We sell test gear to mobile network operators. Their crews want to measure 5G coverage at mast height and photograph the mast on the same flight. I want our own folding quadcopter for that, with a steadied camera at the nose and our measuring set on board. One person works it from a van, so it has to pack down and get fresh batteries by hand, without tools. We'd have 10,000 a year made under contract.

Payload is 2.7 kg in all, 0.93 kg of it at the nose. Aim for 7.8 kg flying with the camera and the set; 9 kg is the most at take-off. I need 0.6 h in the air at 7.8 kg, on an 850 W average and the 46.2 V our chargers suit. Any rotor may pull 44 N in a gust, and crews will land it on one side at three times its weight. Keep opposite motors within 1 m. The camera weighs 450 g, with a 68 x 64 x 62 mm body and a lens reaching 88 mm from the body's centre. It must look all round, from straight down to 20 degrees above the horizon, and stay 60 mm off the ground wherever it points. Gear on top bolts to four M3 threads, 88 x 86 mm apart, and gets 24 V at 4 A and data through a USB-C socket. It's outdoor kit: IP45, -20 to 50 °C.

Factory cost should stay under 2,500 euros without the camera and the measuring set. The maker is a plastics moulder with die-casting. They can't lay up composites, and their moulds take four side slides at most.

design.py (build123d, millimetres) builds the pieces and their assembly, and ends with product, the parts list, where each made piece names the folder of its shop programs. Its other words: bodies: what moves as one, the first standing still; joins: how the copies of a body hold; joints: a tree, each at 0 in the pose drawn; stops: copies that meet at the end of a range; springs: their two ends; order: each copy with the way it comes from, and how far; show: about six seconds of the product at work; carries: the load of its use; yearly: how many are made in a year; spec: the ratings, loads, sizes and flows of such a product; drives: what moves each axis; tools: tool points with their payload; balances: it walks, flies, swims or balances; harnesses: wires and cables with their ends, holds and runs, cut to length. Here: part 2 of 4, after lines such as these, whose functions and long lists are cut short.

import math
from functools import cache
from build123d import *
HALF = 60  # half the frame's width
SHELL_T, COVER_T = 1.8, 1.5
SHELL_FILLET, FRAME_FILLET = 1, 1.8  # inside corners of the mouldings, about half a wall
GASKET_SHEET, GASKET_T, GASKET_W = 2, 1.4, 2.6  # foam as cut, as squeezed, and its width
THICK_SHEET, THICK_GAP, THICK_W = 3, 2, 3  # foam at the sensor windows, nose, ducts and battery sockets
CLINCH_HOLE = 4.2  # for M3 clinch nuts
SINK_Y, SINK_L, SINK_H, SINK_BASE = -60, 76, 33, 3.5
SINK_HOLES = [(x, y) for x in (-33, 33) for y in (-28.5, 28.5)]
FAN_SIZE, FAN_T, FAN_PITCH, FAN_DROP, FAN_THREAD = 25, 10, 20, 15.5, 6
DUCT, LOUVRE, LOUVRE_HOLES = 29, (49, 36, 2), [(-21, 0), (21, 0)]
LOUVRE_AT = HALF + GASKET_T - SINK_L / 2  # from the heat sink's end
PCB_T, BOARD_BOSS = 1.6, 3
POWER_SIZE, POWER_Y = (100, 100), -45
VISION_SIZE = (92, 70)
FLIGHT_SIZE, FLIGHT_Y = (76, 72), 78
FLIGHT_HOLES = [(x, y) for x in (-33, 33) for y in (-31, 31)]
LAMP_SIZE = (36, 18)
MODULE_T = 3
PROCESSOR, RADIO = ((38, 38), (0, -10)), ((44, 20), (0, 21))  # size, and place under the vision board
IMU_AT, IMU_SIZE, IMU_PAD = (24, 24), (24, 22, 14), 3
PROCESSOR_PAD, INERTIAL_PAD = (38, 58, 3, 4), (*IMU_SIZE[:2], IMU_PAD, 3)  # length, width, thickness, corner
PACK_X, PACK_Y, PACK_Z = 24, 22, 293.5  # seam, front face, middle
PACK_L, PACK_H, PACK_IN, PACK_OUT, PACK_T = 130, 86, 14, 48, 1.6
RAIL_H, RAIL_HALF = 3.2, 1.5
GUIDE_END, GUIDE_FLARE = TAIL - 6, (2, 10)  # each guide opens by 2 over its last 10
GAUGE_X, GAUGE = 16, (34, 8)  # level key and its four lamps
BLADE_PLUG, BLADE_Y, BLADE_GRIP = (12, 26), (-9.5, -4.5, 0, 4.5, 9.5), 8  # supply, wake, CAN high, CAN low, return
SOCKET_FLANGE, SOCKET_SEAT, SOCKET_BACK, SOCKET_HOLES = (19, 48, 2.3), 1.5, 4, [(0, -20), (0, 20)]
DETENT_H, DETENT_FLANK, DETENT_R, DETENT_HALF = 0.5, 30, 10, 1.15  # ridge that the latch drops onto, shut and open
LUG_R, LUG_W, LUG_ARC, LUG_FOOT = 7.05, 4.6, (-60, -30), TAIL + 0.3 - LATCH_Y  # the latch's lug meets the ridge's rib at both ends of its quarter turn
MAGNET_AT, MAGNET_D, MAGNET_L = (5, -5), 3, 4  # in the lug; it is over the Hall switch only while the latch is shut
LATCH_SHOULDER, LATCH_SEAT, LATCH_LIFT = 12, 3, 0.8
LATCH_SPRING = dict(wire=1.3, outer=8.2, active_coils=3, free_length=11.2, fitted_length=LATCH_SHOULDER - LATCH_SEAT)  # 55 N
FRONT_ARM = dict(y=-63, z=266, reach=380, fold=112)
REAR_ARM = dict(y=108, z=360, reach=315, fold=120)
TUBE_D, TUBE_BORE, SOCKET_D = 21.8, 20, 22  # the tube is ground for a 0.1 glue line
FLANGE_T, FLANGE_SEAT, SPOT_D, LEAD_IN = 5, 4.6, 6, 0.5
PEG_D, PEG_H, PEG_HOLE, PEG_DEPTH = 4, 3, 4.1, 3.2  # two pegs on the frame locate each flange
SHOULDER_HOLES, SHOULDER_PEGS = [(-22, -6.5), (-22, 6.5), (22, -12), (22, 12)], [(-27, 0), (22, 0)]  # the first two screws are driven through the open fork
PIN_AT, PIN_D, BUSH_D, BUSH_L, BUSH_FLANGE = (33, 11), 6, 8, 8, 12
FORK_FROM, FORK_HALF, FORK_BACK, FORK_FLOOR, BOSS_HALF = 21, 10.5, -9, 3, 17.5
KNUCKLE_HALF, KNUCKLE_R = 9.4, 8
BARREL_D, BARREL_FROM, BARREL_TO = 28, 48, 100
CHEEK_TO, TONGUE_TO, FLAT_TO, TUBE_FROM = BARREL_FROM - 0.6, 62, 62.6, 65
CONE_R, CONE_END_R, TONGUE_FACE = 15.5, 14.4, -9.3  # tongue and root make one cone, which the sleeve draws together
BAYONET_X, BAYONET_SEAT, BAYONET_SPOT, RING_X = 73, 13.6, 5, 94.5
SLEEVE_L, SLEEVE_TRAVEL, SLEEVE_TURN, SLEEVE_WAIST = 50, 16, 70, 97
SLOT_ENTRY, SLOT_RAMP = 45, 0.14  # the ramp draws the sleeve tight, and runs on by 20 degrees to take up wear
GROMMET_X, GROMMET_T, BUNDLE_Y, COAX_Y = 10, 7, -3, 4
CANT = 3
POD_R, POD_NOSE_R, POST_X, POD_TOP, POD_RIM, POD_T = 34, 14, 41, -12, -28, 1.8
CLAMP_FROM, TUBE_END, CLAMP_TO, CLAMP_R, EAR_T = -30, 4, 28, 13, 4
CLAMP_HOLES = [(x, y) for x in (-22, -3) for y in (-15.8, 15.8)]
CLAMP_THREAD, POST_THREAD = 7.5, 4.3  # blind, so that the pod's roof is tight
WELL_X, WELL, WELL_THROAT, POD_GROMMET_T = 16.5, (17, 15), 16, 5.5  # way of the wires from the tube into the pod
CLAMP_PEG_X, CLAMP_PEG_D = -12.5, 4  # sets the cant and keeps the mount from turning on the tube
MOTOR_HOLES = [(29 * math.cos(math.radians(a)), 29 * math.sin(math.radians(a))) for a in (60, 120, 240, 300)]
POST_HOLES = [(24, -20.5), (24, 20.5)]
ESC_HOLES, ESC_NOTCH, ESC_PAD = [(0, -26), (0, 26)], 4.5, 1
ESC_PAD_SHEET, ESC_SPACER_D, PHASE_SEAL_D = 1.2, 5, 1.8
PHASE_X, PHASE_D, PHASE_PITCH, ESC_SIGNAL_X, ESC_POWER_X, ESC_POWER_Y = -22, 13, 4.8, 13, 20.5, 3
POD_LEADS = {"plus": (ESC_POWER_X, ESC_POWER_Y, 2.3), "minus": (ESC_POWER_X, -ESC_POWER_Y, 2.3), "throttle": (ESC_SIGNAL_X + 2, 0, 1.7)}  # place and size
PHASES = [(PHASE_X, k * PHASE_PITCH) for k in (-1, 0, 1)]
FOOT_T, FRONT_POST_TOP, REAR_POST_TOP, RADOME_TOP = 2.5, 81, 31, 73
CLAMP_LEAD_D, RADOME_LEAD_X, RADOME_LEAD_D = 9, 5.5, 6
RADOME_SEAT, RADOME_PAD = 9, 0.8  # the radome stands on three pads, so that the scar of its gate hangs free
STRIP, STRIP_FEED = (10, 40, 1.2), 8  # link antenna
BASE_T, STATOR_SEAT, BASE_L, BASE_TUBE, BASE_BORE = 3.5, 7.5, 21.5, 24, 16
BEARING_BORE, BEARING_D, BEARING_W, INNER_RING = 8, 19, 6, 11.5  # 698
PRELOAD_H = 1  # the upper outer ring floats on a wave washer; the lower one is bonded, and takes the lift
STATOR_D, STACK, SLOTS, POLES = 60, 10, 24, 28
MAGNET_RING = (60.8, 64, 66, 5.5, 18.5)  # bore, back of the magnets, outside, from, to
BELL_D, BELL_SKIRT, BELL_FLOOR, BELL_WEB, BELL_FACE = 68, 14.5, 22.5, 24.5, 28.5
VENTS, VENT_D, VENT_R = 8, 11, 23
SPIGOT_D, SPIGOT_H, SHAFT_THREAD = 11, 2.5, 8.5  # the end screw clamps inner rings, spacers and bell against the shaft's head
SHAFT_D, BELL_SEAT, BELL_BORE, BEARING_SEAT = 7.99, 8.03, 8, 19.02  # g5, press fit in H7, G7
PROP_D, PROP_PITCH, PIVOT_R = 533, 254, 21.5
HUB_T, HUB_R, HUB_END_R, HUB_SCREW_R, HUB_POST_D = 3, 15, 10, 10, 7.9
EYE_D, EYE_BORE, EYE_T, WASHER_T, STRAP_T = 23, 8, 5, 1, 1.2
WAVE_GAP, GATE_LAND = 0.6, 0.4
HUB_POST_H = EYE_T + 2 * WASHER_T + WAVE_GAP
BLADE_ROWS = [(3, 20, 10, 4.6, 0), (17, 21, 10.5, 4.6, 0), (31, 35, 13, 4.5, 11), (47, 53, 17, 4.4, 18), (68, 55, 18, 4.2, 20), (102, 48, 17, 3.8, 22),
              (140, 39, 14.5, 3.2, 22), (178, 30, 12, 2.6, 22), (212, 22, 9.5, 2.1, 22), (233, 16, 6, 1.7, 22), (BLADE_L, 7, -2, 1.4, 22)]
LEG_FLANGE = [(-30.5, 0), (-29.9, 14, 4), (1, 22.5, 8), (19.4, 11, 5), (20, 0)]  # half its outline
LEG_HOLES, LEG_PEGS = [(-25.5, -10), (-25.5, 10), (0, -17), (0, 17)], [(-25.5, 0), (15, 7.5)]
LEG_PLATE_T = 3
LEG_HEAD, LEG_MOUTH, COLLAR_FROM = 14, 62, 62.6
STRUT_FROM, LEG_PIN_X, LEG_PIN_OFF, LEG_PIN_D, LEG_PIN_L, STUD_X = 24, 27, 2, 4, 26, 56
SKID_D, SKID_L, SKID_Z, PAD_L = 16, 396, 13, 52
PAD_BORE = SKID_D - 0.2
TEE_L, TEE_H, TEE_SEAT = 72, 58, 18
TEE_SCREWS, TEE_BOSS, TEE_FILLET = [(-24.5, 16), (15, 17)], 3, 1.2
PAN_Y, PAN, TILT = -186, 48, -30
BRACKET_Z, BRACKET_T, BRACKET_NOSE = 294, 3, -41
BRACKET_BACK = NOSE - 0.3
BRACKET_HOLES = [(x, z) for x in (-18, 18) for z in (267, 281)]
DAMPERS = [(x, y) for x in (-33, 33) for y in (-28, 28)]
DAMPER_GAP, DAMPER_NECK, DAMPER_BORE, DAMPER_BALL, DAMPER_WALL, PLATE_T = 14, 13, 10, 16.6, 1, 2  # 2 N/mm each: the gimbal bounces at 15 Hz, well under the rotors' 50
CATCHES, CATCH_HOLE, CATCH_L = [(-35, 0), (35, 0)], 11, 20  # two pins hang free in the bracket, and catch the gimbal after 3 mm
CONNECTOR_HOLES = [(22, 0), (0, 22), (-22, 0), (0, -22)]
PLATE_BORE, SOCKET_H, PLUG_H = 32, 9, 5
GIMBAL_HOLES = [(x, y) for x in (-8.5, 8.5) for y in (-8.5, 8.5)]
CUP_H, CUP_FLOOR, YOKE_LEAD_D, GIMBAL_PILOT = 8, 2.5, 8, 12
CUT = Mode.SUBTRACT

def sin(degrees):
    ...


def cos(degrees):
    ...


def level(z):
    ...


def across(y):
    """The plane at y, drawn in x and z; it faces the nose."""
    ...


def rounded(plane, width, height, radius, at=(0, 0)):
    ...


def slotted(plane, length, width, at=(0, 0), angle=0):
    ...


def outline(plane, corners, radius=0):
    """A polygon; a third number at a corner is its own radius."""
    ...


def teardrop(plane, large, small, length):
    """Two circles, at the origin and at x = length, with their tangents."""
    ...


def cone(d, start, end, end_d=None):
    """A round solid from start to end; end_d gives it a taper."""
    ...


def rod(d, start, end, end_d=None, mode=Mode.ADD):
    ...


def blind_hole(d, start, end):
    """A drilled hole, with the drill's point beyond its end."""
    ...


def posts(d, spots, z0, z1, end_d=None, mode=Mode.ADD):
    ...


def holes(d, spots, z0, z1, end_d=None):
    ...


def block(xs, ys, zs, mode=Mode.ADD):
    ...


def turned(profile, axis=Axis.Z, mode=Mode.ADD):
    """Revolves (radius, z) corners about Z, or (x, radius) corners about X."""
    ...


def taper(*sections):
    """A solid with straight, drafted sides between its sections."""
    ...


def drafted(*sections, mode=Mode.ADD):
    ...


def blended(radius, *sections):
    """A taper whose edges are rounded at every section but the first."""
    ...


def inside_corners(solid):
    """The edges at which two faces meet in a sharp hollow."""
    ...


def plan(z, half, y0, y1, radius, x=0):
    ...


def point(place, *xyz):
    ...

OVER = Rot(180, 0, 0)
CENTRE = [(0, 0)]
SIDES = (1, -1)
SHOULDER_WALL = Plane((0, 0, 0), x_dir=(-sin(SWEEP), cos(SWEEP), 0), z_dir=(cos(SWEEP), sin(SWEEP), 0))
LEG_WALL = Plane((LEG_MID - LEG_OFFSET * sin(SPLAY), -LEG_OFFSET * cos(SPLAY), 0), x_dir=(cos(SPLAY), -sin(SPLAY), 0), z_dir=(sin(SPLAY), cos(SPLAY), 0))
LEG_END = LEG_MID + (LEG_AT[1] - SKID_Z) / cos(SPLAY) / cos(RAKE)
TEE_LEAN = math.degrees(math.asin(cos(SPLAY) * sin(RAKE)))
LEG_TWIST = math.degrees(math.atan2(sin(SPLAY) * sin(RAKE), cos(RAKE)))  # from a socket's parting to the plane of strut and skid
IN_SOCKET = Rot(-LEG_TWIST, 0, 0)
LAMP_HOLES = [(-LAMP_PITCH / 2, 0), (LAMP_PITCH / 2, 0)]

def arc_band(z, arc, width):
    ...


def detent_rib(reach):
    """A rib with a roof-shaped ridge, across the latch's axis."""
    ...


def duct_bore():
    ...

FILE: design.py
def make_air_duct():  # goes in through the frame's wall, and walls the cooling air off from the electronics; the fan comes out behind it
    length, height, thickness = LOUVRE
    face = LOUVRE_AT + thickness
    with BuildPart() as duct:
        drafted(*(rounded(level(z), DUCT - less, DUCT - less, 3) for z, less in ((THICK_GAP, 0.4), (LOUVRE_AT, 0))))
        drafted(rounded(level(LOUVRE_AT), length, height, 6), rounded(level(face), length - 0.2, height - 0.2, 5.9))
        posts(5, LOUVRE_HOLES, LOUVRE_AT - GASKET_T, LOUVRE_AT, 5.2)
        add(duct_bore(), mode=CUT)
        add([taper(slotted(level(LOUVRE_AT), 22.8, 4, (0, 5.8 * k)), slotted(level(face), 23, 4.2, (0, 5.8 * k))) for k in (-1.5, -0.5, 0.5, 1.5)], mode=CUT)
        holes(2.5, LOUVRE_HOLES, LOUVRE_AT - GASKET_T, face)
    return duct.part


def make_fan_frame():
    with BuildPart() as frame:
        extrude(rounded(Plane.XY, FAN_SIZE, FAN_SIZE, 2.5), FAN_T)
        holes(FAN_SIZE - 1.6, CENTRE, 0, FAN_T)
        posts(13, CENTRE, 0, 1.8)
        with Locations((0, 0, 0.9)), PolarLocations(9.1, 3, -90):
            Box(6, 2.6, 1.8)
        holes(2.8, [(x, y) for x in (-FAN_PITCH / 2, FAN_PITCH / 2) for y in (-FAN_PITCH / 2, FAN_PITCH / 2)], 0, FAN_T)
    return frame.part


def make_fan_impeller():
    with BuildPart() as impeller:
        posts(13, CENTRE, 2.2, FAN_T - 0.5)
        with Locations((0, 0, 5.8)), PolarLocations(8.2, 7):
            Box(5.2, 6, 0.7, rotation=(40, 0, 0))
    return impeller.part


def bare_board(size, spots, d):
    with BuildPart() as board:
        extrude(rounded(Plane.XY, *size, 3), PCB_T)
        holes(d, spots, 0, PCB_T)
    return board.part


POWER_HOLES = [(x, y + SINK_Y - POWER_Y) for x, y in SINK_HOLES]


def make_power_board():
    return bare_board(POWER_SIZE, POWER_HOLES, 2.7)


def make_vision_board():
    return bare_board(VISION_SIZE, SINK_HOLES, 2.7)


def make_flight_board():
    return bare_board(FLIGHT_SIZE, FLIGHT_HOLES, 2.7)


def make_lamp_board():
    return bare_board(LAMP_SIZE, LAMP_HOLES, 2.7)


def plain_block(length, width, height, radius=1):
    with BuildPart() as part:
        extrude(rounded(Plane.XY, length, width, radius), height)
    return part.part


def make_processor():
    return plain_block(*PROCESSOR[0], MODULE_T)


def make_radio_module():
    return plain_block(*RADIO[0], MODULE_T)


def make_processor_pad():
    return plain_block(*PROCESSOR_PAD)


def make_inertial_block():
    return plain_block(*IMU_SIZE, 3)


def make_inertial_pad():
    return plain_block(*INERTIAL_PAD)


def make_latch_sensor():
    return plain_block(6, 8, 4)


def make_power_button():
    with BuildPart() as button:
        turned([(0, -12), (6, -12), (6, 0), (7.5, 0), (7, 1.5), (4.6, 1.5), (4.6, 0.8), (4.3, 0.8), (4.3, 2, 0.5), (0, 2)])
    return button.part


def make_payload_port():
    with BuildPart() as port:
        turned([(0, -11), (8, -11), (8, 0), (9.5, 0), (9, 1.5), (0, 1.5)])
        extrude(slotted(level(1.5), 8.4, 2.6), -6.5, mode=CUT)  # USB-C receptacle
    return port.part


@cache
def pack_form(depth, wall=0.0):
    """Half a battery case: X runs along the pack, Z from the seam to its flank."""
    bevel = min(depth / 5, 9)
    rows = [(0, 0), (depth - bevel - 0.4 * wall, depth / 50), (depth - wall, bevel + depth / 50 - 0.6 * wall)]
    with BuildPart() as form:
        add(blended(SHELL_FILLET + PACK_T - wall, *(rounded(level(z), PACK_L - 2 * (inset + wall), PACK_H - 2 * (inset + wall), 7 - wall - inset / 4) for z, inset in rows)))
    return form.part


def pack_mouth():
    """Half the opening for the blade receptacle."""
    return taper(*(rounded(level(z), 6, BLADE_PLUG[1] + more, 0, (-PACK_L / 2, 0)) for z, more in ((0, 0.8), (BLADE_PLUG[0] / 2 + 0.1, 0.2))))


def pack_seam(*rows):
    """A thin slice at the seam, from rows of (z, inset)."""
    return taper(*(rounded(level(z), PACK_L - 2 * inset, PACK_H - 2 * inset, 7 - inset) for z, inset in rows))


def pack_rebate():
    return pack_seam((0, 0.75), (1.4, 0.8))


def pack_shell(depth, outer):
    rail, top = PACK_L / 2 - 8, PACK_H / 2 + RAIL_H
    key = GUIDE_END + 1 - PACK_Y - PACK_L / 2
    with BuildPart() as shell:
        add(pack_form(depth))
        drafted(*(rounded(level(z), 2 * rail - nose - less, 2 * top - less, 3, (nose / 2, 0)) for z, nose, less in ((0, 0, 0), (1, 0, 0.07), (RAIL_HALF, 4, 0.1))))  # rails, pointed in front
        if outer:
            drafted(*(rounded(level(z), 2.4 - less, 2 * top - less, 0.5, (key + 1.2, 0)) for z, less in ((0, 0), (8, 0.4))))  # lugs that stop a reversed pack at the guides' mouths
            for k in range(4):  # grip
                spot = (PACK_L / 2 - 18 - 6 * k, 0)
                drafted(slotted(level(depth), 52, 2.6, spot, 90), slotted(level(depth + 0.7), 51, 1.6, spot, 90))
        add(pack_form(depth, PACK_T), mode=CUT)
        if outer:
            add(pack_rebate(), mode=CUT)
            drafted(*(slotted(level(z), GAUGE[0] + more, GAUGE[1] + more, (GAUGE_X, 0), 90) for z, more in ((depth - PACK_T, 0.3), (depth, 0.4))), mode=CUT)
        else:
            add(pack_seam((0, 0.8), (-1.2, 0.85)))
            add([pack_seam((0, PACK_T), (-1.2, PACK_T - 0.05)), OVER * pack_mouth()], mode=CUT)
        add(pack_mouth(), mode=CUT)
    return shell.part


@cache
def make_battery_outer_shell():
    return pack_shell(PACK_OUT, outer=True)


@cache
def make_battery_inner_shell():
    return pack_shell(PACK_IN, outer=False)


def make_cell_stack():  # twelve pouch cells with their management board, level gauge and blade receptacle
    low, high = PACK_T - PACK_IN, PACK_OUT - PACK_T
    half = PACK_H / 2 - 3.2
    section = [(-half + 2, low), (half - 2, low), (half, low + 2), (half, high - 8), (half - 8, high), (8 - half, high), (-half, high - 8), (-half, low + 2)]
    with BuildPart() as stack:
        for k in range(12):
            extrude(outline(Plane.YZ.offset(-49.5 + 9 * k), section), 4.3, both=True)
        block((-56, 52), (-30, 30), (low + 3, high - 8))
        block((-59, -56), (-34, 34), (low + 3, high - 10))
        block((-PACK_L / 2, -59), (-BLADE_PLUG[1] / 2, BLADE_PLUG[1] / 2), (-BLADE_PLUG[0] / 2, BLADE_PLUG[0] / 2))
        for y in BLADE_Y:  # flared slots with sprung contacts
            drafted(*(rounded(Plane.YZ.offset(x - PACK_L / 2), 1.8 + more, 8.2 + more, 0, (y, 0)) for x, more in ((0, 1.4), (1.2, 0), (BLADE_GRIP + 0.6, 0))), mode=CUT)
        extrude(slotted(level(high - 8), *GAUGE, (GAUGE_X, 0), 90), 8 + PACK_T)
        holes(2, [(GAUGE_X, y) for y in (-12, -7, -2, 3)], PACK_OUT - 0.3, PACK_OUT)
        holes(6, [(GAUGE_X, 12)], PACK_OUT - 0.5, PACK_OUT)
    return stack.part


def make_battery_socket():  # its flange lies on the bulkhead's rear face, which takes the push of the pack
    width, height, thickness = SOCKET_FLANGE
    tip = thickness + THICK_GAP + BLADE_GRIP
    with BuildPart() as socket:
        extrude(rounded(Plane.XY, width, height, 3), thickness)
        extrude(rounded(Plane.XY, *BLADE_PLUG, 1), -SOCKET_BACK)
        for y in BLADE_Y:
            drafted(*(rounded(level(z), w, t, 0, (0, y)) for z, w, t in ((thickness, 7, 0.8), (tip - 1.2, 7, 0.8), (tip, 5.4, 0.2))))
        holes(2.5, SOCKET_HOLES, 0, thickness)
        holes(5, SOCKET_HOLES, SOCKET_SEAT, thickness)
    return socket.part


def make_battery_latch():
    top, bore = LATCH_SHOULDER - LATCH_LIFT, LATCH_SPRING["outer"] + 0.15
    with BuildPart() as latch:
        drafted(slotted(Plane.XY, 64, 17.6), slotted(level(3.5), 63.8, 17.4))
        for side in SIDES:  # finger wings
            drafted(slotted(level(3.5), 26, 3, (side * 17, 0)), slotted(level(top - 0.5), 21.6, 2.4, (side * 15.2, 0)))
        posts(12.4, CENTRE, 3.5, top, 12)
        holes(bore, CENTRE, LATCH_SEAT, top, bore + 0.15)
        holes(5.2, CENTRE, 0, LATCH_SEAT)
        add([Rot(0, 0, angle) * detent_rib(DETENT_R + 0.5) for angle in (0, 90)], mode=CUT)
        drafted(*(arc_band(z, Edge.make_circle(LUG_R, Plane.XY, *LUG_ARC), width) for z, width in ((0, LUG_W + 0.1), (LUG_FOOT, LUG_W))))
        holes(MAGNET_D + 0.1, [MAGNET_AT], LUG_FOOT, LUG_FOOT + MAGNET_L)
    return latch.part


def make_latch_spring():
    return ring(LATCH_SPRING["outer"] - 2 * LATCH_SPRING["wire"], LATCH_SPRING["outer"], LATCH_SPRING["fitted_length"])


def drawn_in(corners, depth):
    """The outline (x, y, radius) moved inward by depth."""
    spots = [Vector(c[0], c[1]) for c in corners]
    sense = math.copysign(1, sum(a.cross(b).Z for a, b in zip(spots, spots[1:] + spots[:1])))
    moved = []
    for before, here, after, corner in zip(spots[-1:] + spots, spots, spots[1:] + spots[:1], corners):
        a, b = (here - before).normalized(), (after - here).normalized()
        spot = here + Vector(0, 0, sense).cross(a + b) * (depth / (1 + a.dot(b)))
        moved.append((spot.X, spot.Y, corner[2] - math.copysign(depth, sense * a.cross(b).Z)))
    return moved


def two_way(corners, half, draft, radius=0):
    """An outline on the parting plane z = 0, drawn half each way with draft."""
    corners = [(*c, radius)[:3] for c in corners]
    ends = drawn_in(corners, half * sin(draft))
    return taper(outline(level(-half), ends), outline(Plane.XY, corners), outline(level(half), ends))


def mirrored(half):
    """A whole outline from its half at y > 0."""
    return half + [(x, -y, *radius) for x, y, *radius in reversed(half) if y]


def wall_flange(wall, half_outline):
    """A flange that lies flat on the frame; its outer face and ends have draft from z = 0."""
    half = max(corner[1] for corner in half_outline)
    with BuildPart() as flange:
        extrude(outline(wall, mirrored(half_outline)), FLANGE_T + 1, dir=wall.z_dir)
        section = Plane(wall.origin, x_dir=wall.z_dir, z_dir=wall.x_dir)
        extrude(outline(section, [(-1, -half - 1), (FLANGE_T - 0.3, -half - 1), (FLANGE_T + 0.3, 0), (FLANGE_T - 0.3, half + 1), (-1, half + 1)]), HALF, both=True, mode=Mode.INTERSECT)
    return flange.part


def flange_machining(wall, screws, pegs, clear):
    """Screw holes with spot faces, cleared to this height over the wall, and the holes for the frame's pegs."""
    for d, spots, start, end in ((3.4, screws, 0, FLANGE_T), (SPOT_D, screws, FLANGE_SEAT, clear)):
        for t, z in spots:
            rod(d, wall.from_local_coords((t, z, start)), wall.from_local_coords((t, z, end)), mode=CUT)
    for t, z in pegs:
        blind_hole(PEG_HOLE, wall.from_local_coords((t, z, 0)), wall.from_local_coords((t, z, PEG_DEPTH)))


@cache
def shoulder_passage():
    """The cable way, the fork and the tongue's flat, all formed by the slide that leaves along the arm."""
    def fork(x, height):
        draft = (TONGUE_TO + 1 - x) * sin(1)
        return rounded(Plane.YZ.offset(x), 40, height - 2 * draft, 1, (FORK_BACK + draft + 20, 0))
    with BuildPart() as passage:
        drafted(*(rounded(Plane.YZ.offset(x), w, h, 6, (FORK_BACK + 0.7 + shift + w / 2, 0)) for x, w, h, shift in ((-14, 18.6, 17.6, 0.7), (FORK_FROM + 1, 20, 19, 0))))
        drafted(fork(FORK_FROM, 2 * FORK_HALF), fork(CHEEK_TO, 2 * FORK_HALF))
        drafted(fork(CHEEK_TO, 36), fork(TONGUE_TO + 1, 36))
    return passage.part


@cache
def shoulder_casting():
    with BuildPart() as shoulder:
        turned([(-16, 0), (-16, 17.5), (FORK_FROM, 16.5), (BARREL_FROM - 5, 15.9), (BARREL_FROM, CONE_R), (TONGUE_TO, CONE_END_R, 0.8), (TONGUE_TO, 0)], Axis.X)
        split(bisect_by=SHOULDER_WALL)
        add(wall_flange(SHOULDER_WALL, [(-32, 0), (-31.4, 18.5, 4), (27.4, 18.5, 4), (28, 0)]))
        x, y = PIN_AT
        add(two_way([(x - 6, y + 8.6, 8), (FORK_FROM - 8, 9, 2), (FORK_FROM - 8, 0, 2), (x + 9, 0, 5.5), (x + 8.4, y + 8.6, 8)], BOSS_HALF, 2))
        add(shoulder_passage(), mode=CUT)
    return shoulder.part


@cache
def make_shoulder():
    with BuildPart() as shoulder:
        add(shoulder_casting())
        extrude(rounded(across(FORK_FLOOR), 40, 2 * FORK_HALF, 3, (FORK_FROM + 20, 0)), -20, mode=CUT)  # milled faces for the bushes
        block((CHEEK_TO, TONGUE_TO), (TONGUE_FACE, 0), (-BARREL_D, BARREL_D), CUT)  # milled face of the tongue
        holes(PIN_D, [PIN_AT], -BOSS_HALF, BOSS_HALF)
        flange_machining(SHOULDER_WALL, SHOULDER_HOLES, SHOULDER_PEGS, FORK_FROM)
    return shoulder.part


def make_arm_grommet():  # slit, and squeezed shut in the shoulder's cable way
    middle = (FORK_BACK + 10.7, 0)
    with BuildPart() as grommet:
        drafted(*(rounded(level(z), 19.2 + more, 18.2 + more, 6 + more / 2, middle) for z, more in ((-GROMMET_T / 2, 0), (0, 1.8), (GROMMET_T / 2, 0))))
        holes(5.2, [(BUNDLE_Y, 0)], -GROMMET_T, GROMMET_T)
        holes(1.2, [(COAX_Y, 0)], -GROMMET_T, GROMMET_T)
        block((BUNDLE_Y, 15), (-0.35, 0.35), (-GROMMET_T, GROMMET_T), CUT)
    return grommet.part


def lock_barrel(start):
    """The barrel that a lock sleeve runs on, with its O-ring groove and the seats of the bayonet screw."""
    r = BARREL_D / 2
    turned([*start, (RING_X - 1.1, r), (RING_X - 1, r - 1), (RING_X + 1, r - 1), (RING_X + 1.1, r), (BARREL_TO - 0.8, r), (BARREL_TO, r - 0.8), (BARREL_TO, 0)], Axis.X)
    for side in SIDES:
        holes(BAYONET_SPOT, [(BAYONET_X, 0)], side * BAYONET_SEAT, side * BARREL_D)


def tube_seat(start, mouth):
    rod(SOCKET_D, (start, 0, 0), (mouth, 0, 0), mode=CUT)
    rod(SOCKET_D, (mouth - LEAD_IN, 0, 0), (mouth, 0, 0), SOCKET_D + 2 * LEAD_IN, CUT)


def socket_machining(start):
    """The tube's seat, and the bayonet screw's hole on both sides, so that one piece serves left and right."""
    tube_seat(start, BARREL_TO)
    for side in SIDES:
        holes(2.5, [(BAYONET_X, 0)], 0, side * BARREL_D)


@cache
def root_passage():
    with BuildPart() as passage:
        rod(5, (PIN_AT[0] + 3, 0.5, 0), (BARREL_FROM - 2, 0.5, 0), 14.5)
        rod(14.5, (BARREL_FROM - 2, 0.5, 0), (TUBE_FROM + 1, 0.5, 0), 16)
        rod(SOCKET_D - 2.2, (TUBE_FROM + 0.5, 0, 0), (BARREL_TO, 0, 0), SOCKET_D - 0.6)
    return passage.part


def unfolded(x, y):
    """The point of the arm root that lies at this point of the shoulder when the arm is folded to its stop."""
    return tuple(Vector(*PIN_AT) + (Vector(x, y) - Vector(*PIN_AT)).rotate(Axis.Z, -REAR_ARM["fold"]))[:2]


@cache
def arm_root_casting():
    x, y = PIN_AT
    flat, r = TONGUE_FACE - 0.7, KNUCKLE_R
    stop = [(*unfolded(FORK_FROM + 0.03, y + rise), 0.8) for rise in (6, 1)]
    with BuildPart() as root:
        lock_barrel([(BARREL_FROM - 0.3, 0), (BARREL_FROM + 0.1, CONE_R - 0.01), (TONGUE_TO, CONE_END_R), (TONGUE_TO + 2, BARREL_D / 2)])
        for side in SIDES:  # the flat that the shoulder's tongue lies on
            drafted(*(outline(level(z), [(40, -20), (TONGUE_TO + lean, -20), (TONGUE_TO + lean, flat + lean), (40, flat + lean)]) for z, lean in ((0, 0), (side * 16, 0.4))), mode=CUT)
        block((TONGUE_TO - 1, TUBE_FROM), (-BARREL_D, -BARREL_D / 2 - 0.02), (-BARREL_D, BARREL_D), CUT)
        knuckle = [(x - r, y + r, r - 0.5), (x - r, y - r, r - 0.5), (x + 3, y - r, 3), (BARREL_FROM + 1, -6, 0.5), (BARREL_FROM + 1, y + 0.8, 0.5), (BARREL_FROM - 2.2, y + 0.8, 0.8), *stop, (x + 2, y + r, 3)]
        add(two_way(knuckle, KNUCKLE_HALF, 1.5, 0))
        add(root_passage(), mode=CUT)
        for side in SIDES:
            holes(BUSH_D - 1.5, [PIN_AT], 0, side * KNUCKLE_HALF, BUSH_D - 0.6)
            holes(3.4, [(x + 9.5, y)], 0, side * KNUCKLE_HALF, 4)  # cores the neck
    return root.part


@cache
def make_arm_root():
    with BuildPart() as root:
        add(arm_root_casting())
        socket_machining(TUBE_FROM)
        block((BARREL_FROM - 1, FLAT_TO), (-BARREL_D, TONGUE_FACE), (-BARREL_D, BARREL_D), CUT)  # milled to the tongue
        holes(BUSH_D, [PIN_AT], -KNUCKLE_HALF, KNUCKLE_HALF)  # H7 for the bushes
    return root.part


CLIP_Z = -BOSS_HALF - 0.85
PIN_END = -BOSS_HALF - 2.2
PIN_R, CLIP_BORE = PIN_D / 2 - 0.01, 5  # f7
PIN_PROFILE = [(0, PIN_END), (PIN_R - 0.4, PIN_END), (PIN_R, PIN_END + 0.4), (PIN_R, CLIP_Z), (CLIP_BORE / 2, CLIP_Z), (CLIP_BORE / 2, CLIP_Z + 0.8), (PIN_R, CLIP_Z + 0.8),
               (PIN_R, BOSS_HALF), (4.75, BOSS_HALF), (4.75, BOSS_HALF + 1.5), (0, BOSS_HALF + 1.5)]


def make_hinge_pin():
    with BuildPart() as pin:
        turned(PIN_PROFILE)
    return pin.part


ARM_MOUTH = ((BARREL_FROM, CONE_R + 0.02), (TONGUE_TO - 1.4, CONE_END_R + 0.13))
LEG_SLEEVE_MOUTH = ((BARREL_FROM, BARREL_D / 2 + 1.2), (BARREL_FROM + 1, BARREL_D / 2 + 0.7))


@cache
def sleeve_bore(mouth):
    """It is tightest at its far end, so that the O-ring drags most while the sleeve is shut."""
    r, end = BARREL_D / 2, BARREL_FROM + SLEEVE_L
    with BuildPart() as bore:
        turned([(BARREL_FROM, 0), *mouth, (SLEEVE_WAIST, r + 0.2), (end, r + 0.7), (end, 0)], Axis.X)
    return bore.part


def bayonet_slot(at, back):
    """A ramp about -Z at x = at, and from its slack end a way along the sleeve to x = back."""
    head, top = 2.25, BAYONET_SEAT + 2.3
    outer, inner = top * sin(SLOT_ENTRY) + head * cos(SLOT_ENTRY) + 0.1, BAYONET_SEAT * sin(SLOT_ENTRY) - head * cos(SLOT_ENTRY) - 0.2
    slack, tight = (at - head + 0.1 - SLOT_RAMP * (y + top * sin(SLEEVE_TURN - SLOT_ENTRY)) for y in (inner, -outer))
    slot = [(at + head - 0.05, -outer), (at + head - 0.05, outer), (back, outer), (back, inner), (slack, inner), (tight, -outer)]
    wider = [(x + 0.2 * a, y + 0.2 * b) for (x, y), (a, b) in zip(slot, ((1, -1), (1, 1), (-1, 1), (-1, -1), (-1, -1), (-1, -1)))]
    return taper(outline(level(-3), slot, 0.6), outline(level(-18.5), wider, 0.6))


def locking_sleeve(mouth, ribs_from, *more_slots):
    start, end = BARREL_FROM, BARREL_FROM + SLEEVE_L
    with BuildPart() as sleeve:
        turned([(start, 0), (start, 17.4), (start + 1, 18.2), (start + 6, 18.2), (start + 14, 16.8), (end - 9, 16.6), (end - 8, 17.2), (end - 5, 17.2), (end, 15.9), (end, 0)], Axis.X)
        for angle in (0, 50, 70, 90, 110, 130, 180):  # grip ribs
            y, z = 15.35 * cos(angle), 15.35 * sin(angle)
            rod(3.6, (ribs_from, y, z), (end - 8, y, z))
        add([sleeve_bore(mouth), bayonet_slot(BAYONET_X, BAYONET_X - SLEEVE_TRAVEL - 2.35), *more_slots], mode=CUT)
    return sleeve.part


@cache
def make_lock_sleeve():
    return locking_sleeve(ARM_MOUTH, BARREL_FROM + 5)


@cache
def make_leg_sleeve():
    return locking_sleeve(LEG_SLEEVE_MOUTH, STUD_X + 4, OVER * bayonet_slot(STUD_X, BARREL_FROM - 2))


def carbon_tube(start, end, cuts):
    with BuildPart() as tube:
        rod(TUBE_D, (start, 0, 0), (end, 0, 0))
        rod(TUBE_BORE, (start, 0, 0), (end, 0, 0), mode=CUT)
        holes(2.8, [(BAYONET_X, 0)], -TUBE_D, TUBE_D)
        add(cuts, mode=CUT)
    return tube.part


def arm_tube(reach):
    """One hole for the motor mount's peg serves a left arm, the other a right one."""
    x = reach + CLAMP_PEG_X
    return carbon_tube(TUBE_FROM, reach + TUBE_END, [cone(CLAMP_PEG_D + 0.2, (x, 0, 0), (x, -TUBE_D * sin(CANT), side * TUBE_D * cos(CANT))) for side in SIDES])


def make_front_arm_tube():
    return arm_tube(FRONT_ARM["reach"])


def make_rear_arm_tube():
    return arm_tube(REAR_ARM["reach"])


def pod_plan(z, less):
    return teardrop(level(z), POD_R - less, POD_NOSE_R - less, POST_X)


def clamp_plan(z, inset):
    return rounded(level(z), CLAMP_TO - CLAMP_FROM - 2 * inset, 2 * (CLAMP_R + 0.3 - inset), 2 - inset, ((CLAMP_FROM + CLAMP_TO) / 2, 0))


def lug(spot, toward, r, tip, root):
    """A screw boss that runs square into the wall beside it."""
    planes = [Plane((*spot, z), x_dir=(*toward, 0), z_dir=(0, 0, 1)) for z in (tip, root)]
    return taper(*(outline(plane, [(-w, -w, w - 0.1), (3.8, -w), (3.8, w), (-w, w, w - 0.1)]) for plane, w in zip(planes, (r, r + abs(root - tip) * sin(2)))))


def pod_room():
    """Room for the speed controller."""
    return taper(pod_plan(POD_RIM, POD_T - 0.1), pod_plan(POD_TOP - POD_T, POD_T + 0.6))


@cache
def motor_mount_casting():
    ceiling = POD_TOP - POD_T
    with BuildPart() as mount:
        drafted(pod_plan(POD_RIM, 0), pod_plan(POD_TOP, 0.5))
        add(pod_room(), mode=CUT)
        add([lug(spot, spot, 3.3, POD_RIM, ceiling + 0.5) for spot in MOTOR_HOLES])
        posts(5.6, POST_HOLES, ceiling - 6, ceiling, 6.1)
        drafted(clamp_plan(POD_TOP, 0), clamp_plan(0, 0.35))  # saddle
        add([lug((x, y), (0, -y), 3.1, 0, POD_TOP) for x, y in CLAMP_HOLES])
        rod(SOCKET_D, (CLAMP_FROM - 1, 0, 0), (TUBE_END, 0, 0), mode=CUT)
        posts(CLAMP_PEG_D, [(CLAMP_PEG_X, 0)], POD_TOP, -TUBE_BORE / 2, CLAMP_PEG_D - 0.15)
        rod(SOCKET_D, (TUBE_END, 0, 0), (TUBE_END + 2, 0, 0), WELL_THROAT, CUT)
        rod(WELL_THROAT, (TUBE_END + 2, 0, 0), (WELL_X, 0, 0), WELL_THROAT - 2, CUT)
        drafted(*(rounded(level(z), WELL[0] + more, WELL[1] + more, 3 + more / 2, (WELL_X, 0)) for z, more in ((ceiling, 0), (0, 1))), mode=CUT)  # wire well
    return mount.part


@cache
def make_motor_mount():
    with BuildPart() as mount:
        add(motor_mount_casting())
        holes(3.4, MOTOR_HOLES, POD_RIM, POD_TOP)
        holes(3, CLAMP_HOLES, -CLAMP_THREAD, 0)
        holes(2.5, CLAMP_HOLES, -CLAMP_THREAD - 2, 0)
        holes(2.5, POST_HOLES, POD_TOP - POST_THREAD, POD_TOP)
        holes(2.05, POST_HOLES, POD_TOP - POST_THREAD - 2, POD_TOP)
    return mount.part


def make_pod_grommet():  # slit, and squeezed shut round the controller's three leads in the wire well
    with BuildPart() as grommet:
        drafted(*(rounded(level(z), WELL[0] + more, WELL[1] + more, 3 + more / 2, (WELL_X, 0)) for z, more in ((-POD_GROMMET_T / 2, 0), (0, 1.8), (POD_GROMMET_T / 2, 0.4))))
        for x, y, d in POD_LEADS.values():
            holes(d, [(x, y)], -POD_GROMMET_T, POD_GROMMET_T)
            block((x, CLAMP_TO if y else 0), (y - 0.25, y + 0.25), (-POD_GROMMET_T, POD_GROMMET_T), CUT)
    return grommet.part


@cache
def clamp_room():
    with BuildPart() as room:
        turned([(CLAMP_FROM - 1, 0), (CLAMP_FROM - 1, SOCKET_D / 2), (TUBE_END + 4, SOCKET_D / 2), (CLAMP_TO - 2.8, TUBE_D / 2 - 0.8, 1.5), (CLAMP_TO - 2.2, 0)], Axis.X)
        rod(CLAMP_LEAD_D, (CLAMP_TO - 4, 0, 0), (CLAMP_TO, 0, 0))  # way of the antenna leads
    return room.part


@cache
def make_clamp_cap():
    """Its ears seat on the saddle's lugs; the tube is bonded between the two."""
    (x0, y), (x1, _) = CLAMP_HOLES[1], CLAMP_HOLES[3]
    with BuildPart() as cap:
        turned([(CLAMP_FROM, 0), (CLAMP_FROM + 0.5, CLAMP_R, 1), (TUBE_END + 4, CLAMP_R), (CLAMP_TO - 0.8, CLAMP_R - 1, 3), (CLAMP_TO - 0.3, 0)], Axis.X)
        split(bisect_by=Plane.XY)
        drafted(*(rounded(level(z), x1 - x0 + 2 * r, 2 * (y + r), r, ((x0 + x1) / 2, 0)) for z, r in ((0, 3.7), (EAR_T, 3.5))))
        drafted(*(outline(level(z), mirrored([(CLAMP_TO - 4 - less, CLAMP_R - less, 2), (x1 + 3, y + 3 - less, 2), (x1 - 3, y + 3 - less, 1)])) for z, less in ((0, 0), (2, 0.1))))  # flanges along the seam
        add(clamp_room(), mode=CUT)
        holes(3.4, CLAMP_HOLES, 0, EAR_T, 3.7)
    return cap.part


# z, from X, to X, half width
FRONT_POST = ((POD_TOP, 28.8, 54, 13), (8, 29.6, 53.6, 12), (42, 31.8, 52.8, 10.3), (FRONT_POST_TOP, 35, 51.6, 8))
REAR_POST = ((POD_TOP, 28.8, 54, 13), (8, 29.1, 53.4, 12.3), (REAR_POST_TOP, 29.5, 52.5, 11.5))


@cache
def post_form(rows, wall=0.0):
    with BuildPart() as form:
        loft([rounded(level(min(z, rows[-1][0] - wall)), x1 - x0 - 2 * wall, 2 * (half - wall), 0.9 * half - wall, ((x0 + x1) / 2, 0)).face() for z, x0, x1, half in rows])
    return form.part


@cache
def post_notch():
    """The antenna leads enter from the clamp."""
    with BuildPart() as notch:
        drafted(rounded(level(POD_TOP), 8, 9.6, 0, (30, 0)), rounded(level(5), 8, 7.6, 0, (30, 0)))
    return notch.part


def antenna_post(rows, lead_hole):
    ceiling = rows[-1][0] - COVER_T
    with BuildPart() as post:
        drafted(pod_plan(POD_TOP, 0.5), pod_plan(POD_TOP + FOOT_T, 0.7))  # foot with two ears beside the clamp
        ears = [(-40, -40), (20.5, -40), (20.5, -14, 2), (CLAMP_TO + 0.4, -14, 1), (CLAMP_TO + 0.4, 14, 1), (20.5, 14, 2), (20.5, 40), (-40, 40)]
        extrude(outline(level(POD_TOP), ears), FOOT_T, dir=(0, 0, 1), mode=CUT)
        add(post_form(rows))
        add(post_form(rows, COVER_T), mode=CUT)
        add(post_notch(), mode=CUT)
        for side in SIDES:  # slot for the strip antenna
            spot = (POST_X + side * (STRIP[2] / 2 + 0.65), 0)
            drafted(rounded(level(ceiling - 3), 1.1, 7.9, 0, spot), rounded(level(ceiling), 1.2, 8, 0, spot))
        holes(2.8, POST_HOLES, POD_TOP, POD_TOP + FOOT_T)
        if lead_hole:
            holes(RADOME_LEAD_D, [(POST_X + RADOME_LEAD_X, 0)], ceiling, ceiling + COVER_T)
    return post.part


@cache
def make_front_post():
    return antenna_post(FRONT_POST, False)


@cache
def make_rear_post():
    return antenna_post(REAR_POST, True)


def make_radome_base():
    ledge = RADOME_SEAT - RADOME_PAD
    with BuildPart() as base:
        turned([(0, 0), (12.3, 0), (12.5, -3), (13.8, -3), (14.3, 0, SHELL_FILLET), (21.8, 6), (22, 12), (20.5, 12), (20.4, ledge, 0.5), (19, ledge),
                (18.9, 5.8, 2 * SHELL_FILLET), (13.6, COVER_T, 2 * SHELL_FILLET), (0, COVER_T)])
        pad = taper(plan(ledge, 1.6, 19.1, 21, 0), plan(RADOME_SEAT, 1.5, 19.2, 21, 0))
        with PolarLocations(0, 3):
            add(pad)
        holes(RADOME_LEAD_D, [(RADOME_LEAD_X, 0)], 0, COVER_T)
    return base.part


def make_radome():
    top = RADOME_TOP - REAR_POST_TOP
    with BuildPart() as radome:
        turned([(18.9, RADOME_SEAT), (20.35, RADOME_SEAT), (20.25, 13), (19.2, 15), (18.4, top, 3), (0, top), (0, top - COVER_T), (17, top - COVER_T, 1.5), (17.7, 14.6), (18.8, 12.6)])
    return radome.part


def make_satellite_antenna():
    with BuildPart() as antenna:
        turned([(0, 0), (14, 0), (14, 6), (12.5, 7), (12.5, 36, 2), (0, 36)])
    return antenna.part


def make_link_antenna():
    return plain_block(*STRIP)


@cache
def lamp_dome(wall=0.0):
    with BuildPart() as dome:
        drafted(*(rounded(level(z), length - 2 * wall, width - 2 * wall, r - wall, (x, 0)) for z, x, length, width, r in
                  ((0, 44.4, 19, 26, 9.2), (-11 + 0.4 * wall, 42.6, 14.6, 22.5, 7.1), (-21 + wall, 39.4, 7.8, 18, 3.6))))
    return dome.part


@cache
def make_lamp_cover():
    with BuildPart() as cover:
        drafted(pod_plan(-COVER_T, 0.1), pod_plan(0, 0))
        holes(2 * POD_R + 0.4, CENTRE, -COVER_T, 0)
        block((-POD_R, 25), (-POD_R, POD_R), (-COVER_T, 0), CUT)
        add(lamp_dome())
        add(lamp_dome(COVER_T), mode=CUT)
    return cover.part


@cache
def make_speed_controller():
    with BuildPart() as board:
        with BuildSketch() as sketch:
            add(teardrop(Plane.XY, POD_R - 3, POD_NOSE_R - 4, POST_X))
            with Locations(*MOTOR_HOLES):
                Circle(ESC_NOTCH, mode=CUT)
        extrude(amount=PCB_T)
        holes(2.7, ESC_HOLES, 0, PCB_T)
        holes(1.6, PHASES, 0, PCB_T)
    return board.part

def make_thermal_pad():  # it also seals the base's bore and the hole of the motor's leads
    with BuildPart() as pad:
        extrude(outline(Plane.XY, THERMAL_PAD), ESC_PAD_SHEET, dir=(0, 0, 1))
        holes(PHASE_SEAL_D, PHASES, 0, ESC_PAD_SHEET)
        holes(ESC_SPACER_D, ESC_HOLES, 0, ESC_PAD_SHEET)
    return pad.part


THERMAL_PAD = mirrored([(25, 14, 2), (13, 18, 2), (6, 30.8, 2), (-6, 30.8, 2), (-15, 18, 2), (-30.5, 8, 4)])


# The motor's pieces share one frame: z = 0 is the pod's rim, and +Z points down to the propeller.
def base_profile():
    """Corners (radius, z) from the flange's back round the outside to the tube's end, and from there through the bore."""
    r, tube, ledge, floor = BEARING_SEAT / 2, BASE_TUBE / 2 - 0.02, BASE_TUBE / 2 + 2, BASE_T + BEARING_W + PRELOAD_H
    outside = [(POD_R, 0), (POD_R, BASE_T), (ledge, BASE_T), (ledge, STATOR_SEAT), (tube, STATOR_SEAT), (tube, BASE_L - LEAD_IN), (tube - LEAD_IN, BASE_L)]
    lower = [(r + LEAD_IN, BASE_L), (r, BASE_L - LEAD_IN), (r, BASE_L - BEARING_W), (BASE_BORE / 2, BASE_L - BEARING_W)]
    upper = [(BASE_BORE / 2, floor), (r, floor), (r, LEAD_IN), (r + LEAD_IN, 0)]
    return outside, lower, upper


@cache
def make_motor_base():
    with BuildPart() as base:
        turned(sum(base_profile(), []))
        holes(3, MOTOR_HOLES, 0, BASE_T)
        holes(2.5, ESC_HOLES, 0, BASE_T)
        holes(PHASE_D, [(PHASE_X, 0)], 0, BASE_T)
    return base.part


def make_stator():
    middle = STATOR_SEAT + STACK / 2
    with BuildPart() as stator:
        with BuildSketch(level(STATOR_SEAT)):
            Circle(STATOR_D / 2)
            Circle(STATOR_D / 2 - 1.2, mode=CUT)
            with PolarLocations(STATOR_D / 2, SLOTS, 180 / SLOTS):
                Rectangle(4, 1.6, mode=CUT)
            with PolarLocations(24, SLOTS):
                Rectangle(10.4, 2.4)
            Circle(20)
            Circle(BASE_TUBE / 2, mode=CUT)
        extrude(amount=STACK)
        with Locations((0, 0, middle)), PolarLocations(24.4, SLOTS):  # coils
            Box(7.6, 4.8, STACK + 4)
        extrude(slotted(level(STATOR_SEAT - 2), 12.2, 2.6, (PHASE_X, 0), 90), -3.5)  # guide of the three leads
    return stator.part


def make_magnet_ring():
    bore, back, outside, start, end = MAGNET_RING
    with BuildPart() as ring:
        with BuildSketch(level(STATOR_SEAT - 0.5)):
            Circle(back / 2 + 0.5)
            Circle(bore / 2, mode=CUT)
            with PolarLocations(bore / 2, POLES):
                Rectangle(6, 1.2, mode=CUT)
        extrude(amount=STACK + 1)
        turned([(back / 2, start), (outside / 2 - 0.02, start), (outside / 2 - 0.02, end), (back / 2, end)])
    return ring.part


def bell_profile():
    """Corners (radius, z) from the bore out along the inside, and back over the outside."""
    _, back, outside, _, end = MAGNET_RING
    r, rim = BELL_BORE / 2, BELL_D / 2
    return ([(r, BELL_FLOOR + LEAD_IN), (r + LEAD_IN, BELL_FLOOR), (back / 2, BELL_FLOOR), (back / 2, end), (outside / 2, end), (outside / 2, BELL_SKIRT)],
            [(rim, BELL_SKIRT), (rim, BELL_WEB - 1), (rim - 1, BELL_WEB), (HUB_R + 1.5, BELL_WEB), (HUB_R, BELL_FACE), (r, BELL_FACE)])


@cache
def make_motor_bell():
    with BuildPart() as bell:
        turned(sum(bell_profile(), []))
        holes(VENT_D, BELL_VENTS, BELL_FLOOR, BELL_FACE)
        holes(3, HUB_SCREWS, BELL_FLOOR, BELL_FACE)
    return bell.part


BELL_VENTS = [(VENT_R * cos(360 * k / VENTS), VENT_R * sin(360 * k / VENTS)) for k in range(VENTS)]
HUB_SCREWS = [(0, -HUB_SCREW_R), (0, HUB_SCREW_R)]
PIVOTS = [(PIVOT_R, 0), (-PIVOT_R, 0)]
SHAFT_TOP, SHAFT_END = BASE_T + 0.3, BELL_FACE + SPIGOT_H
# a journal for both bearings, a press fit in the bell, and under the bell a head that is the hub's spigot
SHAFT_PROFILE = [(0, SHAFT_TOP), (SHAFT_D / 2 - LEAD_IN, SHAFT_TOP), (SHAFT_D / 2, SHAFT_TOP + LEAD_IN), (SHAFT_D / 2, BELL_FLOOR), (BELL_SEAT / 2, BELL_FLOOR + LEAD_IN), (BELL_SEAT / 2, BELL_FACE),
                 (SPIGOT_D / 2 - 0.02, BELL_FACE), (SPIGOT_D / 2 - 0.02, SHAFT_END - LEAD_IN), (SPIGOT_D / 2 - LEAD_IN, SHAFT_END), (0, SHAFT_END)]


def make_motor_shaft():
    with BuildPart() as shaft:
        turned(SHAFT_PROFILE)
        holes(4, CENTRE, SHAFT_TOP, SHAFT_TOP + SHAFT_THREAD)
        holes(3.3, CENTRE, SHAFT_TOP, SHAFT_TOP + SHAFT_THREAD + 2)
    return shaft.part


def make_bearing_outer_ring():  # with its two seals, which stand back from the faces
    bore, land, r = INNER_RING / 2 + 0.05, BASE_BORE / 2, BEARING_D / 2
    with BuildPart() as outer:
        turned([(bore, 0.3), (land, 0.3), (land, 0), (r, 0, 0.3), (r, BEARING_W, 0.3), (land, BEARING_W), (land, BEARING_W - 0.3), (bore, BEARING_W - 0.3)])
    return outer.part


@cache
def hub_outline():
    with BuildSketch() as sketch:
        add(teardrop(Plane.XY, HUB_R, HUB_END_R, PIVOT_R))
        mirror(about=Plane.YZ)
    return sketch.sketch


@cache
def make_propeller_hub():
    with BuildPart() as hub:
        extrude(hub_outline(), HUB_T, dir=(0, 0, 1))
        posts(HUB_POST_D, PIVOTS, HUB_T, HUB_T + HUB_POST_H)
        holes(SPIGOT_D, CENTRE, 0, HUB_T)
        holes(3.4, HUB_SCREWS, 0, HUB_T)
        holes(3, PIVOTS, 0, HUB_T + HUB_POST_H)
    return hub.part


STRAP_OUTLINE = [(s * x, s * y, r) for s in SIDES for x, y, r in ((6, -5, 6), (14, -10, 6), (PIVOT_R + 10, -10, 9), (PIVOT_R + 10, 10, 9), (14, 10, 6), (6, 5, 6))]


def make_hub_strap():
    with BuildPart() as strap:
        extrude(outline(Plane.XY, STRAP_OUTLINE), STRAP_T, dir=(0, 0, 1))
        holes(3.4, PIVOTS, 0, STRAP_T)
    return strap.part


def blade_section(x, chord, leading, thickness, steepest):
    """A cambered aerofoil set to the propeller's pitch; it turns into a plain oval at the shank."""
    slope = min(PROP_PITCH / (2 * math.pi * (x + PIVOT_R)), math.tan(math.radians(steepest)))
    foil = min(steepest / 20, 1)
    half = chord / 2 / math.hypot(1, slope)
    points = []
    for angle in range(90, 450, 30):
        y = leading - half + half * cos(angle)
        points.append(Vector(x, y, slope * y - foil + 0.03 * chord * foil * sin(angle) ** 2 + thickness / 2 * sin(angle) * (1 + 0.2 * foil * cos(angle) + 0.35 * cos(angle) ** 2)))
    return Face(Wire([Edge.make_spline(points, periodic=True, parameters=list(range(13)))]))


@cache
def make_blade_ccw():
    with BuildPart() as blade:
        loft([blade_section(*row) for row in BLADE_ROWS])
        revolve(outline(Plane.XZ.rotated((0, 0, 180)), [(0, -EYE_T / 2), (EYE_D / 2 - 0.1, -EYE_T / 2), (EYE_D / 2, 0), (EYE_D / 2 - 0.1, EYE_T / 2), (0, EYE_T / 2)]), Axis.Z)
        holes(EYE_BORE + 0.1, CENTRE, -EYE_T, EYE_T)
        block((-EYE_D, GATE_LAND - EYE_D / 2), (-EYE_D, EYE_D), (-EYE_T, EYE_T), CUT)  # land of the gate
    return blade.part


@cache
def make_blade_cw():
    with BuildPart() as blade:
        add(make_blade_ccw())
        mirror(about=Plane.XZ, mode=Mode.REPLACE)
    return blade.part


@cache
def leg_passage():
    with BuildPart() as passage:
        turned([(LEG_HEAD + 3, 0), (LEG_HEAD + 3, 9.2, 4), (STRUT_FROM + 0.5, 9.6), (STRUT_FROM + 0.5, 9.9), (LEG_MOUTH, SOCKET_D / 2 - 0.3), (LEG_MOUTH, 0)], Axis.X)
    return passage.part


@cache
def leg_socket_casting():
    r = BARREL_D / 2
    on_wall = lambda t, n: tuple(LEG_WALL.from_local_coords((t, 0, n)))[:2]
    with BuildPart() as socket:
        turned([(LEG_HEAD, 0), (LEG_HEAD + 0.6, 12.6, 6), (BARREL_FROM - 4, r), (LEG_MOUTH - 0.8, r), (LEG_MOUTH, r - 0.8), (LEG_MOUTH, 0)], Axis.X)
        posts(4.6, [(STUD_X, (r + 1.5) * sin(LEG_TWIST))], r - 1, r + 1.8, 4.45)
        add(wall_flange(LEG_WALL, LEG_FLANGE))
        add(two_way([on_wall(-24, 2), on_wall(18, 2), on_wall(14, 24), on_wall(-9, 14)], 3, 2, 1))  # web
        for t, n in ((-4, 18), (9, 22)):  # cross ribs
            add(two_way([on_wall(t - 1.7, 2), on_wall(t + 1.7, 2), on_wall(t + 1.7, n), on_wall(t - 1.7, n)], 10, 1.5, 0.5))
        add(leg_passage(), mode=CUT)
    return socket.part


@cache
def make_leg_socket():
    with BuildPart() as socket:
        add(leg_socket_casting())
        tube_seat(STRUT_FROM, LEG_MOUTH)
        blind_hole(LEG_PIN_D + 0.1, point(IN_SOCKET, LEG_PIN_X, BARREL_D, LEG_PIN_OFF), point(IN_SOCKET, LEG_PIN_X, -LEG_PIN_L / 2, LEG_PIN_OFF))
        flange_machining(LEG_WALL, LEG_HOLES, LEG_PEGS, FLANGE_T + 1)
    return socket.part


@cache
def make_left_leg_socket():
    with BuildPart() as socket:
        add(make_leg_socket())
        mirror(about=Plane.XY, mode=Mode.REPLACE)
    return socket.part


LEG_PLATE = mirrored([(22, 12, 5), (-1, 22.6, 6), (-31.5, 14.5, 4)])


def make_leg_plate():  # backs the frame's wall behind a leg socket
    with BuildPart() as plate:
        extrude(outline(Plane.XY, LEG_PLATE), LEG_PLATE_T, dir=(0, 0, 1))
        holes(CLINCH_HOLE, LEG_HOLES, 0, LEG_PLATE_T)
    return plate.part


def collar_passage():
    return cone(SOCKET_D - 2, (COLLAR_FROM - 1, 0, 0), (BARREL_TO, 0, 0), SOCKET_D - 0.6)


@cache
def leg_collar_casting():
    with BuildPart() as collar:
        lock_barrel([(COLLAR_FROM, 0), (COLLAR_FROM + 0.4, BARREL_D / 2)])
        add(collar_passage(), mode=CUT)
    return collar.part


@cache
def make_leg_collar():
    with BuildPart() as collar:
        add(leg_collar_casting())
        socket_machining(COLLAR_FROM)
    return collar.part


def make_leg_strut():
    notch = Solid.extrude(slotted(across(-TUBE_D), 11, LEG_PIN_D + 0.2, (STRUT_FROM, LEG_PIN_OFF)).face(), (0, 2 * TUBE_D, 0))  # goes over the socket's pin one way only
    return carbon_tube(STRUT_FROM, LEG_END - TEE_SEAT, [notch])


def tee_axis(length):
    return (-length * sin(TEE_LEAN), length * cos(TEE_LEAN), 0)


def round_strut(profile):
    revolve(outline(Plane.XY.rotated((0, 0, TEE_LEAN)), profile), Axis((0, 0, 0), tee_axis(1)))


@cache
def tee_room():
    with BuildPart() as room:
        round_strut([(0, 2), (7, 2), (9.8, TEE_SEAT - 0.1), (TUBE_D / 2 + 0.05, TEE_SEAT), (TUBE_D / 2 + 0.05, TEE_H), (0, TEE_H)])
        rod(SKID_D + 0.1, (-TEE_L / 2, 0, 0), (TEE_L / 2, 0, 0))
    return room.part


def tee_half(side, boss, bore):
    """Half of the tee that is bonded and screwed round strut and skid."""
    r, half, socket = SKID_D / 2, TEE_L / 2, TUBE_D / 2
    top = tee_axis(TEE_H - 10)
    with BuildPart() as tee:
        turned([(-half, 0), (0.8 - half, r + 2), (0, r + 2.6), (half - 0.8, r + 2), (half, 0)], Axis.X)
        round_strut([(0, 2), (9, 2), (socket + 2.5, TEE_SEAT - 2), (socket + 2.1, TEE_H - 1), (0, TEE_H)])
        add(two_way([(3 - half, r), (half - 3, r), (top[0] + 11, top[1] + 3), (top[0] - 11, top[1] - 3)], 1.8, 2, 0.5))  # gussets
        split(bisect_by=Plane.XY, keep=Keep.TOP if side > 0 else Keep.BOTTOM)
        fillet(inside_corners(tee.part), TEE_FILLET)
        add(tee_room(), mode=CUT)
        posts(6.8, TEE_SCREWS, 0, side * boss, 6.8 - boss / 25)
        holes(bore, TEE_SCREWS, 0, side * boss)
    return tee.part


@cache
def make_skid_tee():
    return tee_half(-1, 7.5, 2.4)


@cache
def make_skid_tee_cover():
    return tee_half(1, TEE_BOSS, 3.2)


def make_skid_tube():
    with BuildPart() as tube:
        rod(SKID_D, (-SKID_L / 2, 0, 0), (SKID_L / 2, 0, 0))
        rod(SKID_D - 2, (-SKID_L / 2, 0, 0), (SKID_L / 2, 0, 0), mode=CUT)
    return tube.part


def make_skid_pad():
    """The tube's end bears on x = 0."""
    grooves = [corner for x in (-34, -24, -14) for corner in ((x - 1.5, SKID_Z), (x - 0.7, SKID_Z - 1), (x + 0.7, SKID_Z - 1), (x + 1.5, SKID_Z))]
    with BuildPart() as pad:
        turned([(0, 0), (0, PAD_BORE / 2), (4 - PAD_L, PAD_BORE / 2), (4 - PAD_L, SKID_Z - 3), (10 - PAD_L, SKID_Z), *grooves, (4, SKID_Z, 6), (4, 0)], Axis.X)
    return pad.part


def bracket_plan(z, inset):
    back = BRACKET_BACK - PAN_Y
    half = [(36 - inset, back + 6, 1), (45 - inset, 30, 20 - inset), (45 - inset, inset + BRACKET_NOSE, 14 - inset)]
    return outline(level(z), half + [(-x, y, r) for x, y, r in reversed(half)])


def bracket_flange(z):
    """The flange's thickness, with its draft."""
    return FLANGE_T + z * sin(1)


@cache
def nose_bracket_casting():
    """The origin is on the pan axis, in the top face."""
    back = BRACKET_BACK - PAN_Y
    with BuildPart() as bracket:
        drafted(bracket_plan(-8, 0.3), bracket_plan(0, 0))
        drafted(bracket_plan(-8, 2.3), bracket_plan(-BRACKET_T, 2.7), mode=CUT)
        drafted(*(plan(z, half, back - bracket_flange(z), back + 6, 1) for z, half in ((-32, 24), (-2, 33))))  # flange
        for side in SIDES:  # gussets
            drafted(plan(-30, 0.9, back - 6, back - 2, 0, side * 10), plan(-2, 1.6, back - 30, back - 2, 0, side * 10))
        split(bisect_by=across(back))
        drafted(*(arc_band(z, Edge.make_three_point_arc((-37, 41), (0, back - 6), (37, 41)), width) for z, width in ((0, 3.6), (2.4, 2.4))))  # arched rib
        drafted(plan(-BRACKET_T - 1, 26.2, -28.2, 26.2, 14.2), plan(0, 26, -28, 26, 14), mode=CUT)
        holes(DAMPER_NECK, DAMPERS, 0, -BRACKET_T, DAMPER_NECK + 0.3)
        holes(CATCH_HOLE, CATCHES, 0, -BRACKET_T, CATCH_HOLE + 0.3)
    return bracket.part


BRACKET_WALL = across(BRACKET_BACK - PAN_Y)
BRACKET_SCREWS = [(x, z - BRACKET_Z) for x, z in BRACKET_HOLES]


@cache
def make_nose_bracket():
    with BuildPart() as bracket:
        add(nose_bracket_casting())
        add([cone(3.4, BRACKET_WALL.from_local_coords((x, z, 0)), BRACKET_WALL.from_local_coords((x, z, FLANGE_T + 1))) for x, z in BRACKET_SCREWS], mode=CUT)
    return bracket.part


def damper_inside(start, end):
    """Corners (radius, z) of the bore, and of the hollow in the ball."""
    bore = DAMPER_BORE / 2
    hollow = DAMPER_BALL / 2 - DAMPER_WALL
    return [(bore, start), (bore, 2.5), (hollow, 3.8, 3), (hollow, DAMPER_GAP - 3.8, 3), (bore, DAMPER_GAP - 2.5), (bore, end)]


def make_damper():
    """A thin-walled ball. It stands on the damper plate's top face, and its heads are folded through both plates."""
    neck, waist, ball, top = DAMPER_NECK / 2, DAMPER_BORE / 2 + DAMPER_WALL, DAMPER_BALL / 2, DAMPER_GAP + BRACKET_T
    lower = [(neck - 0.5, -PLATE_T - 3), (neck + 2.5, -PLATE_T - 1.5), (neck + 2.5, -PLATE_T), (neck, -PLATE_T), (neck, 0), (neck + 1.2, 0), (neck + 1.2, 0.9), (waist, 1.1), (waist, 1.9)]
    upper = [(r, DAMPER_GAP - z if z >= 0 else top - PLATE_T - z) for r, z in reversed(lower)]
    with BuildPart() as damper:
        turned([*lower, (ball, 3.2, 4), (ball, DAMPER_GAP - 3.2, 4), *upper, *reversed(damper_inside(-PLATE_T - 3, top + 3))])
    return damper.part


PLATE_OUTLINE = [(s * x, s * y, r) for s in SIDES for x, y, r in ((0, -27, 30), (25, -39, 10), (44, -39, 11), (44, 39, 11), (25, 39, 10))]


def make_damper_plate():
    with BuildPart() as plate:
        extrude(outline(Plane.XY, PLATE_OUTLINE), PLATE_T, dir=(0, 0, 1))
        holes(DAMPER_NECK, DAMPERS, 0, PLATE_T)
        holes(2.8, CONNECTOR_HOLES, 0, PLATE_T)
        holes(CLINCH_HOLE, CATCHES, 0, PLATE_T)
        holes(PLATE_BORE, CENTRE, 0, PLATE_T)
    return plate.part


def make_gimbal_socket():
    with BuildPart() as socket:
        turned([(0, 8), (14, 8, 2), (15, 0), (26, 0), (26, 1 - SOCKET_H), (25, -SOCKET_H), (18.1, -SOCKET_H), (18.1, -3), (0, -3)])
        holes(2.5, CONNECTOR_HOLES, -5, 0)
        holes(3, [(27 * cos(a), 27 * sin(a)) for a in range(15, 360, 30)], -SOCKET_H, 0)  # grip of the lock ring
        rod(6, (0, -25, -SOCKET_H / 2), (0, -29, -SOCKET_H / 2))  # release button
    return socket.part


def make_gimbal_plug():
    with BuildPart() as plug:
        turned([(GIMBAL_PILOT / 2, 0), (21, 0), (24, PLUG_H), (18, PLUG_H), (18, PLUG_H + SOCKET_H - 3), (15.5, PLUG_H + SOCKET_H - 3), (15.5, CUP_FLOOR), (GIMBAL_PILOT / 2, CUP_FLOOR)])
        holes(2.8, GIMBAL_HOLES, 0, CUP_FLOOR)
    return plug.part
